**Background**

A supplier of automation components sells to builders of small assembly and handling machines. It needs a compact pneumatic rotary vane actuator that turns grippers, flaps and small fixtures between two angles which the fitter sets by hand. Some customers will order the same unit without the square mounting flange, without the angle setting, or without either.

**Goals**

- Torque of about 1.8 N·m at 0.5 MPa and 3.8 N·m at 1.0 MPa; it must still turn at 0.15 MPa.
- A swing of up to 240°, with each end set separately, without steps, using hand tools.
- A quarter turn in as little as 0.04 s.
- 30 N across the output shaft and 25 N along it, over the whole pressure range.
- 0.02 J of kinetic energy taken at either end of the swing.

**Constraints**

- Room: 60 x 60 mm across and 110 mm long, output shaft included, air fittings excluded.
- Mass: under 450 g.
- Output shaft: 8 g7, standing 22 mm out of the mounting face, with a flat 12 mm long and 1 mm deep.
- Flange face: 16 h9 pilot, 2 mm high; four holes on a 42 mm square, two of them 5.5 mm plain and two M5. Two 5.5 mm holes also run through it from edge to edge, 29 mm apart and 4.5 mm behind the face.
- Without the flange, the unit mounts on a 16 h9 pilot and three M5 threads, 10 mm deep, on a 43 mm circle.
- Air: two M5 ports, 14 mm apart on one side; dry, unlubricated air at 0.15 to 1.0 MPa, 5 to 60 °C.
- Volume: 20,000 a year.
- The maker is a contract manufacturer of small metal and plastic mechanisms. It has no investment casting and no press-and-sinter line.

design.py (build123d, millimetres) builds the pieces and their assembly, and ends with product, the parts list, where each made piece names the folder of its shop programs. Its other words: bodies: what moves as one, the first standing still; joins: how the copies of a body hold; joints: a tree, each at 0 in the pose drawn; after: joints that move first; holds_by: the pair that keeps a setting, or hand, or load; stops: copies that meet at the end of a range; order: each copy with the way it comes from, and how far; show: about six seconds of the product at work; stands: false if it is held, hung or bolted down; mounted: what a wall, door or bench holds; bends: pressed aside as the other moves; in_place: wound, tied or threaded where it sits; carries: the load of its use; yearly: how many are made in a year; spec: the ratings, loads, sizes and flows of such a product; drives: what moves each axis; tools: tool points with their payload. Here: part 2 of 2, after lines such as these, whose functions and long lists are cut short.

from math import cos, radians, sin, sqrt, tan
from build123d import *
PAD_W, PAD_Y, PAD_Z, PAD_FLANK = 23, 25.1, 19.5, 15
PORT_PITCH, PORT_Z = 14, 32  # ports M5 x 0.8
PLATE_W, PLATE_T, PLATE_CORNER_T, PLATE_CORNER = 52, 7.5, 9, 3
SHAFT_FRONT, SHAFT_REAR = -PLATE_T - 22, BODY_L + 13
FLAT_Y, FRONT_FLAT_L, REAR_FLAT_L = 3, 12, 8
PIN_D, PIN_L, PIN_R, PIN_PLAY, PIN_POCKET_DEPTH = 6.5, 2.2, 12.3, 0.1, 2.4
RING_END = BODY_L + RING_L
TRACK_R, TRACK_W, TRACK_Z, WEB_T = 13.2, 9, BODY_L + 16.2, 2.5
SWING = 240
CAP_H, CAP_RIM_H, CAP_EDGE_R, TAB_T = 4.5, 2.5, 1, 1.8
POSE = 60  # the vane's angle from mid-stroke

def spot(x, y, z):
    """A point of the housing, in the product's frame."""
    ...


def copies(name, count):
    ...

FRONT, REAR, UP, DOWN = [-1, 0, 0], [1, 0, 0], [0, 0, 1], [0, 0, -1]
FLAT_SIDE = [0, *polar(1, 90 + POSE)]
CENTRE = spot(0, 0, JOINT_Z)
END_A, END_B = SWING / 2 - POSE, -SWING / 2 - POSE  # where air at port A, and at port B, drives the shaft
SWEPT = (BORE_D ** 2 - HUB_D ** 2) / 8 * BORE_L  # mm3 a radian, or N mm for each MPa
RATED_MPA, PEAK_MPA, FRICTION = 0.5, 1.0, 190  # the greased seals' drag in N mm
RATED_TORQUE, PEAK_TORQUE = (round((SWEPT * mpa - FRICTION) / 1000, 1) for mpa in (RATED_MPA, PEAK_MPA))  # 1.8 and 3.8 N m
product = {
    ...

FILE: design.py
    "joints": [
        {"name": "swing", "type": "hinge", "on": "housing", "moves": "rotor", "at": CENTRE, "axis": REAR, "range": [END_B, END_A]},
        {"name": "stop A", "type": "hinge", "on": "housing", "moves": "block A", "at": spot(0, 0, TRACK_Z), "axis": REAR,
         "range": [-SWING / 2, 0], "after": {"swing": -POSE}, "holds_by": ["Block retainer-1", "Stopper ring-1"]},
        {"name": "stop B", "type": "hinge", "on": "housing", "moves": "block B", "at": spot(0, 0, TRACK_Z), "axis": REAR,
         "range": [0, SWING / 2], "after": {"swing": -POSE}, "holds_by": ["Block retainer-2", "Stopper ring-1"]},
    ],
    "stops": [
        {"joint": "swing", "at": END_A, "between": ["Stopper lever-1", "Stopper block-1"]},
        {"joint": "swing", "at": END_B, "between": ["Stopper lever-1", "Stopper block-2"]},
    ],
    "bends": [["Bumper-1", block] for block in copies("Stopper block", 2)],
    # The vane drives the shaft directly, through 90 degrees in 0.04 s at best. Air is the only supply: there is no cable, board, brake or sensor.
    "drives": [{"joint": "swing", "by": ["Rear body-1", "Vane core-1"], "rated": RATED_TORQUE, "peak": PEAK_TORQUE, "speed": 2250, "brake": False}],
    "tools": [{"on": "Shaft-1", "at": spot(0, 0, SHAFT_FRONT + FRONT_FLAT_L / 2), "payload_kg": 3.06}],  # the rating is 30 N across the shaft and 0.02 J
    "order": [
        {"put": ["Front body-1"]},
        {"put": ["Bearing outer ring-1", "Bearing inner ring-1"], "from": REAR, "travel": 30},
        {"put": ["Back-up ring-1"], "from": REAR, "travel": 25},
        {"put": ["Shaft O-ring-1"], "from": REAR, "travel": 25},
        {"group": "stopper", "steps": [
            {"put": ["Stopper-1"]},
            {"put": ["Stopper seal-1"], "from": [0, 1, 0], "travel": 20}]},  # stretched over one pin and then the other
        {"group": "vane shaft", "steps": [
            {"put": ["Shaft-1"]},
            {"put": ["Vane core-1"], "from": FLAT_SIDE, "travel": 15},
            {"put": ["Vane seal-1"], "in_place": "poured"},  # transfer moulded on
            {"put": ["@stopper"], "from": DOWN, "travel": 15}]},  # greased, and set between the hub's flanges
        {"put": ["@vane shaft"], "from": REAR, "travel": 61},
        {"group": "rear half", "steps": [
            {"put": ["Rear body-1"]},
            {"put": ["Bearing outer ring-2", "Bearing inner ring-2"], "from": FRONT, "travel": 30},
            {"put": ["Back-up ring-2"], "from": FRONT, "travel": 25},
            {"put": ["Shaft O-ring-2"], "from": FRONT, "travel": 25}]},
        {"put": ["@rear half"], "from": REAR, "travel": 45},  # once the sealant is rolled onto the spigot's face
        {"put": copies("Body screw", 3), "from": REAR, "travel": 35},
        {"group": "lever", "steps": [
            {"put": ["Stopper lever-1"]},
            {"put": ["Bumper-1"], "from": REAR, "travel": 15}]},
        {"put": ["@lever"], "from": REAR, "travel": 20},
        {"put": ["Lever retainer-1"], "from": FLAT_SIDE, "travel": 25},
        {"put": copies("Lever screw", 2), "from": FLAT_SIDE, "travel": 35},  # 1.6 N m, with thread locker
        {"group": "adjuster", "steps": [
            {"put": ["Stopper ring-1"]},
            {"put": copies("Stopper block", 2), "from": FRONT, "travel": 25},
            {"put": copies("Block retainer", 2), "from": REAR, "travel": 15},
            {"put": copies("Block screw", 2), "from": REAR, "travel": 20}]},  # 3.4 to 3.9 N m once the angle is set
        {"put": ["@adjuster"], "from": REAR, "travel": 35},
        {"put": copies("Ring screw", 3), "from": REAR, "travel": 45},
        {"put": ["Cap-1"], "from": REAR, "travel": 20},
        {"put": ["Plate-1"], "from": FRONT, "travel": 35},
        {"put": copies("Plate screw", 2), "from": FRONT, "travel": 20},
        {"put": ["Label-1"], "from": UP, "travel": 15},
    ],
    "show": [
        {"move": {"swing": END_A}, "seconds": 0.8},
        {"move": {"swing": END_B}, "seconds": 1.4},
        {"move": {"swing": END_A}, "seconds": 1.4},
        {"move": {"swing": END_B}, "seconds": 1.4},
        {"move": {"swing": 0}, "seconds": 1},
    ],
    "carries": [{"on": ["Shaft-1"], "newtons": 30}],
    "stands": False,
    "mounted": ["Plate-1"],  # bolted to the machine through its corner or edge holes
    "spec": {
        "size": [RING_END + CAP_H - SHAFT_FRONT, PLATE_W, PLATE_W],
        "grams": 375,
        "mates": [["Rear body-1", "M5"], ["Plate-1", "holes 42"], ["Front body-1", "PCD 43"]],
        "work": [{"drive": "swing", "by": "fluid", "out": "swing", "travel": SWING, "newtons": 1000 * RATED_TORQUE, "rated": round(SWEPT * RATED_MPA)}],
        # Each port leads through its throttle hole to its own side of the vane; out lies in that chamber, as the air leaves the way it came
        "flows": [{"of": "air", "bar": 10 * PEAK_MPA, "in": spot(side * PORT_PITCH / 2, 1 - PAD_Y, PORT_Z),
                   "out": spot(side * PIN_R, -PIN_R / 2, PORT_Z), "bore": 1} for side in (1, -1)],
        "loads": [{"in": "Rear body-1", "bar": 10 * PEAK_MPA}, {"in": "Front body-1", "bar": 10 * PEAK_MPA}, {"joint": "swing", "newton_metres": PEAK_TORQUE},
                  {"on": "Shaft-1", "newtons": 25, "way": REAR, "at": spot(0, 0, SHAFT_FRONT)}],
    },
}
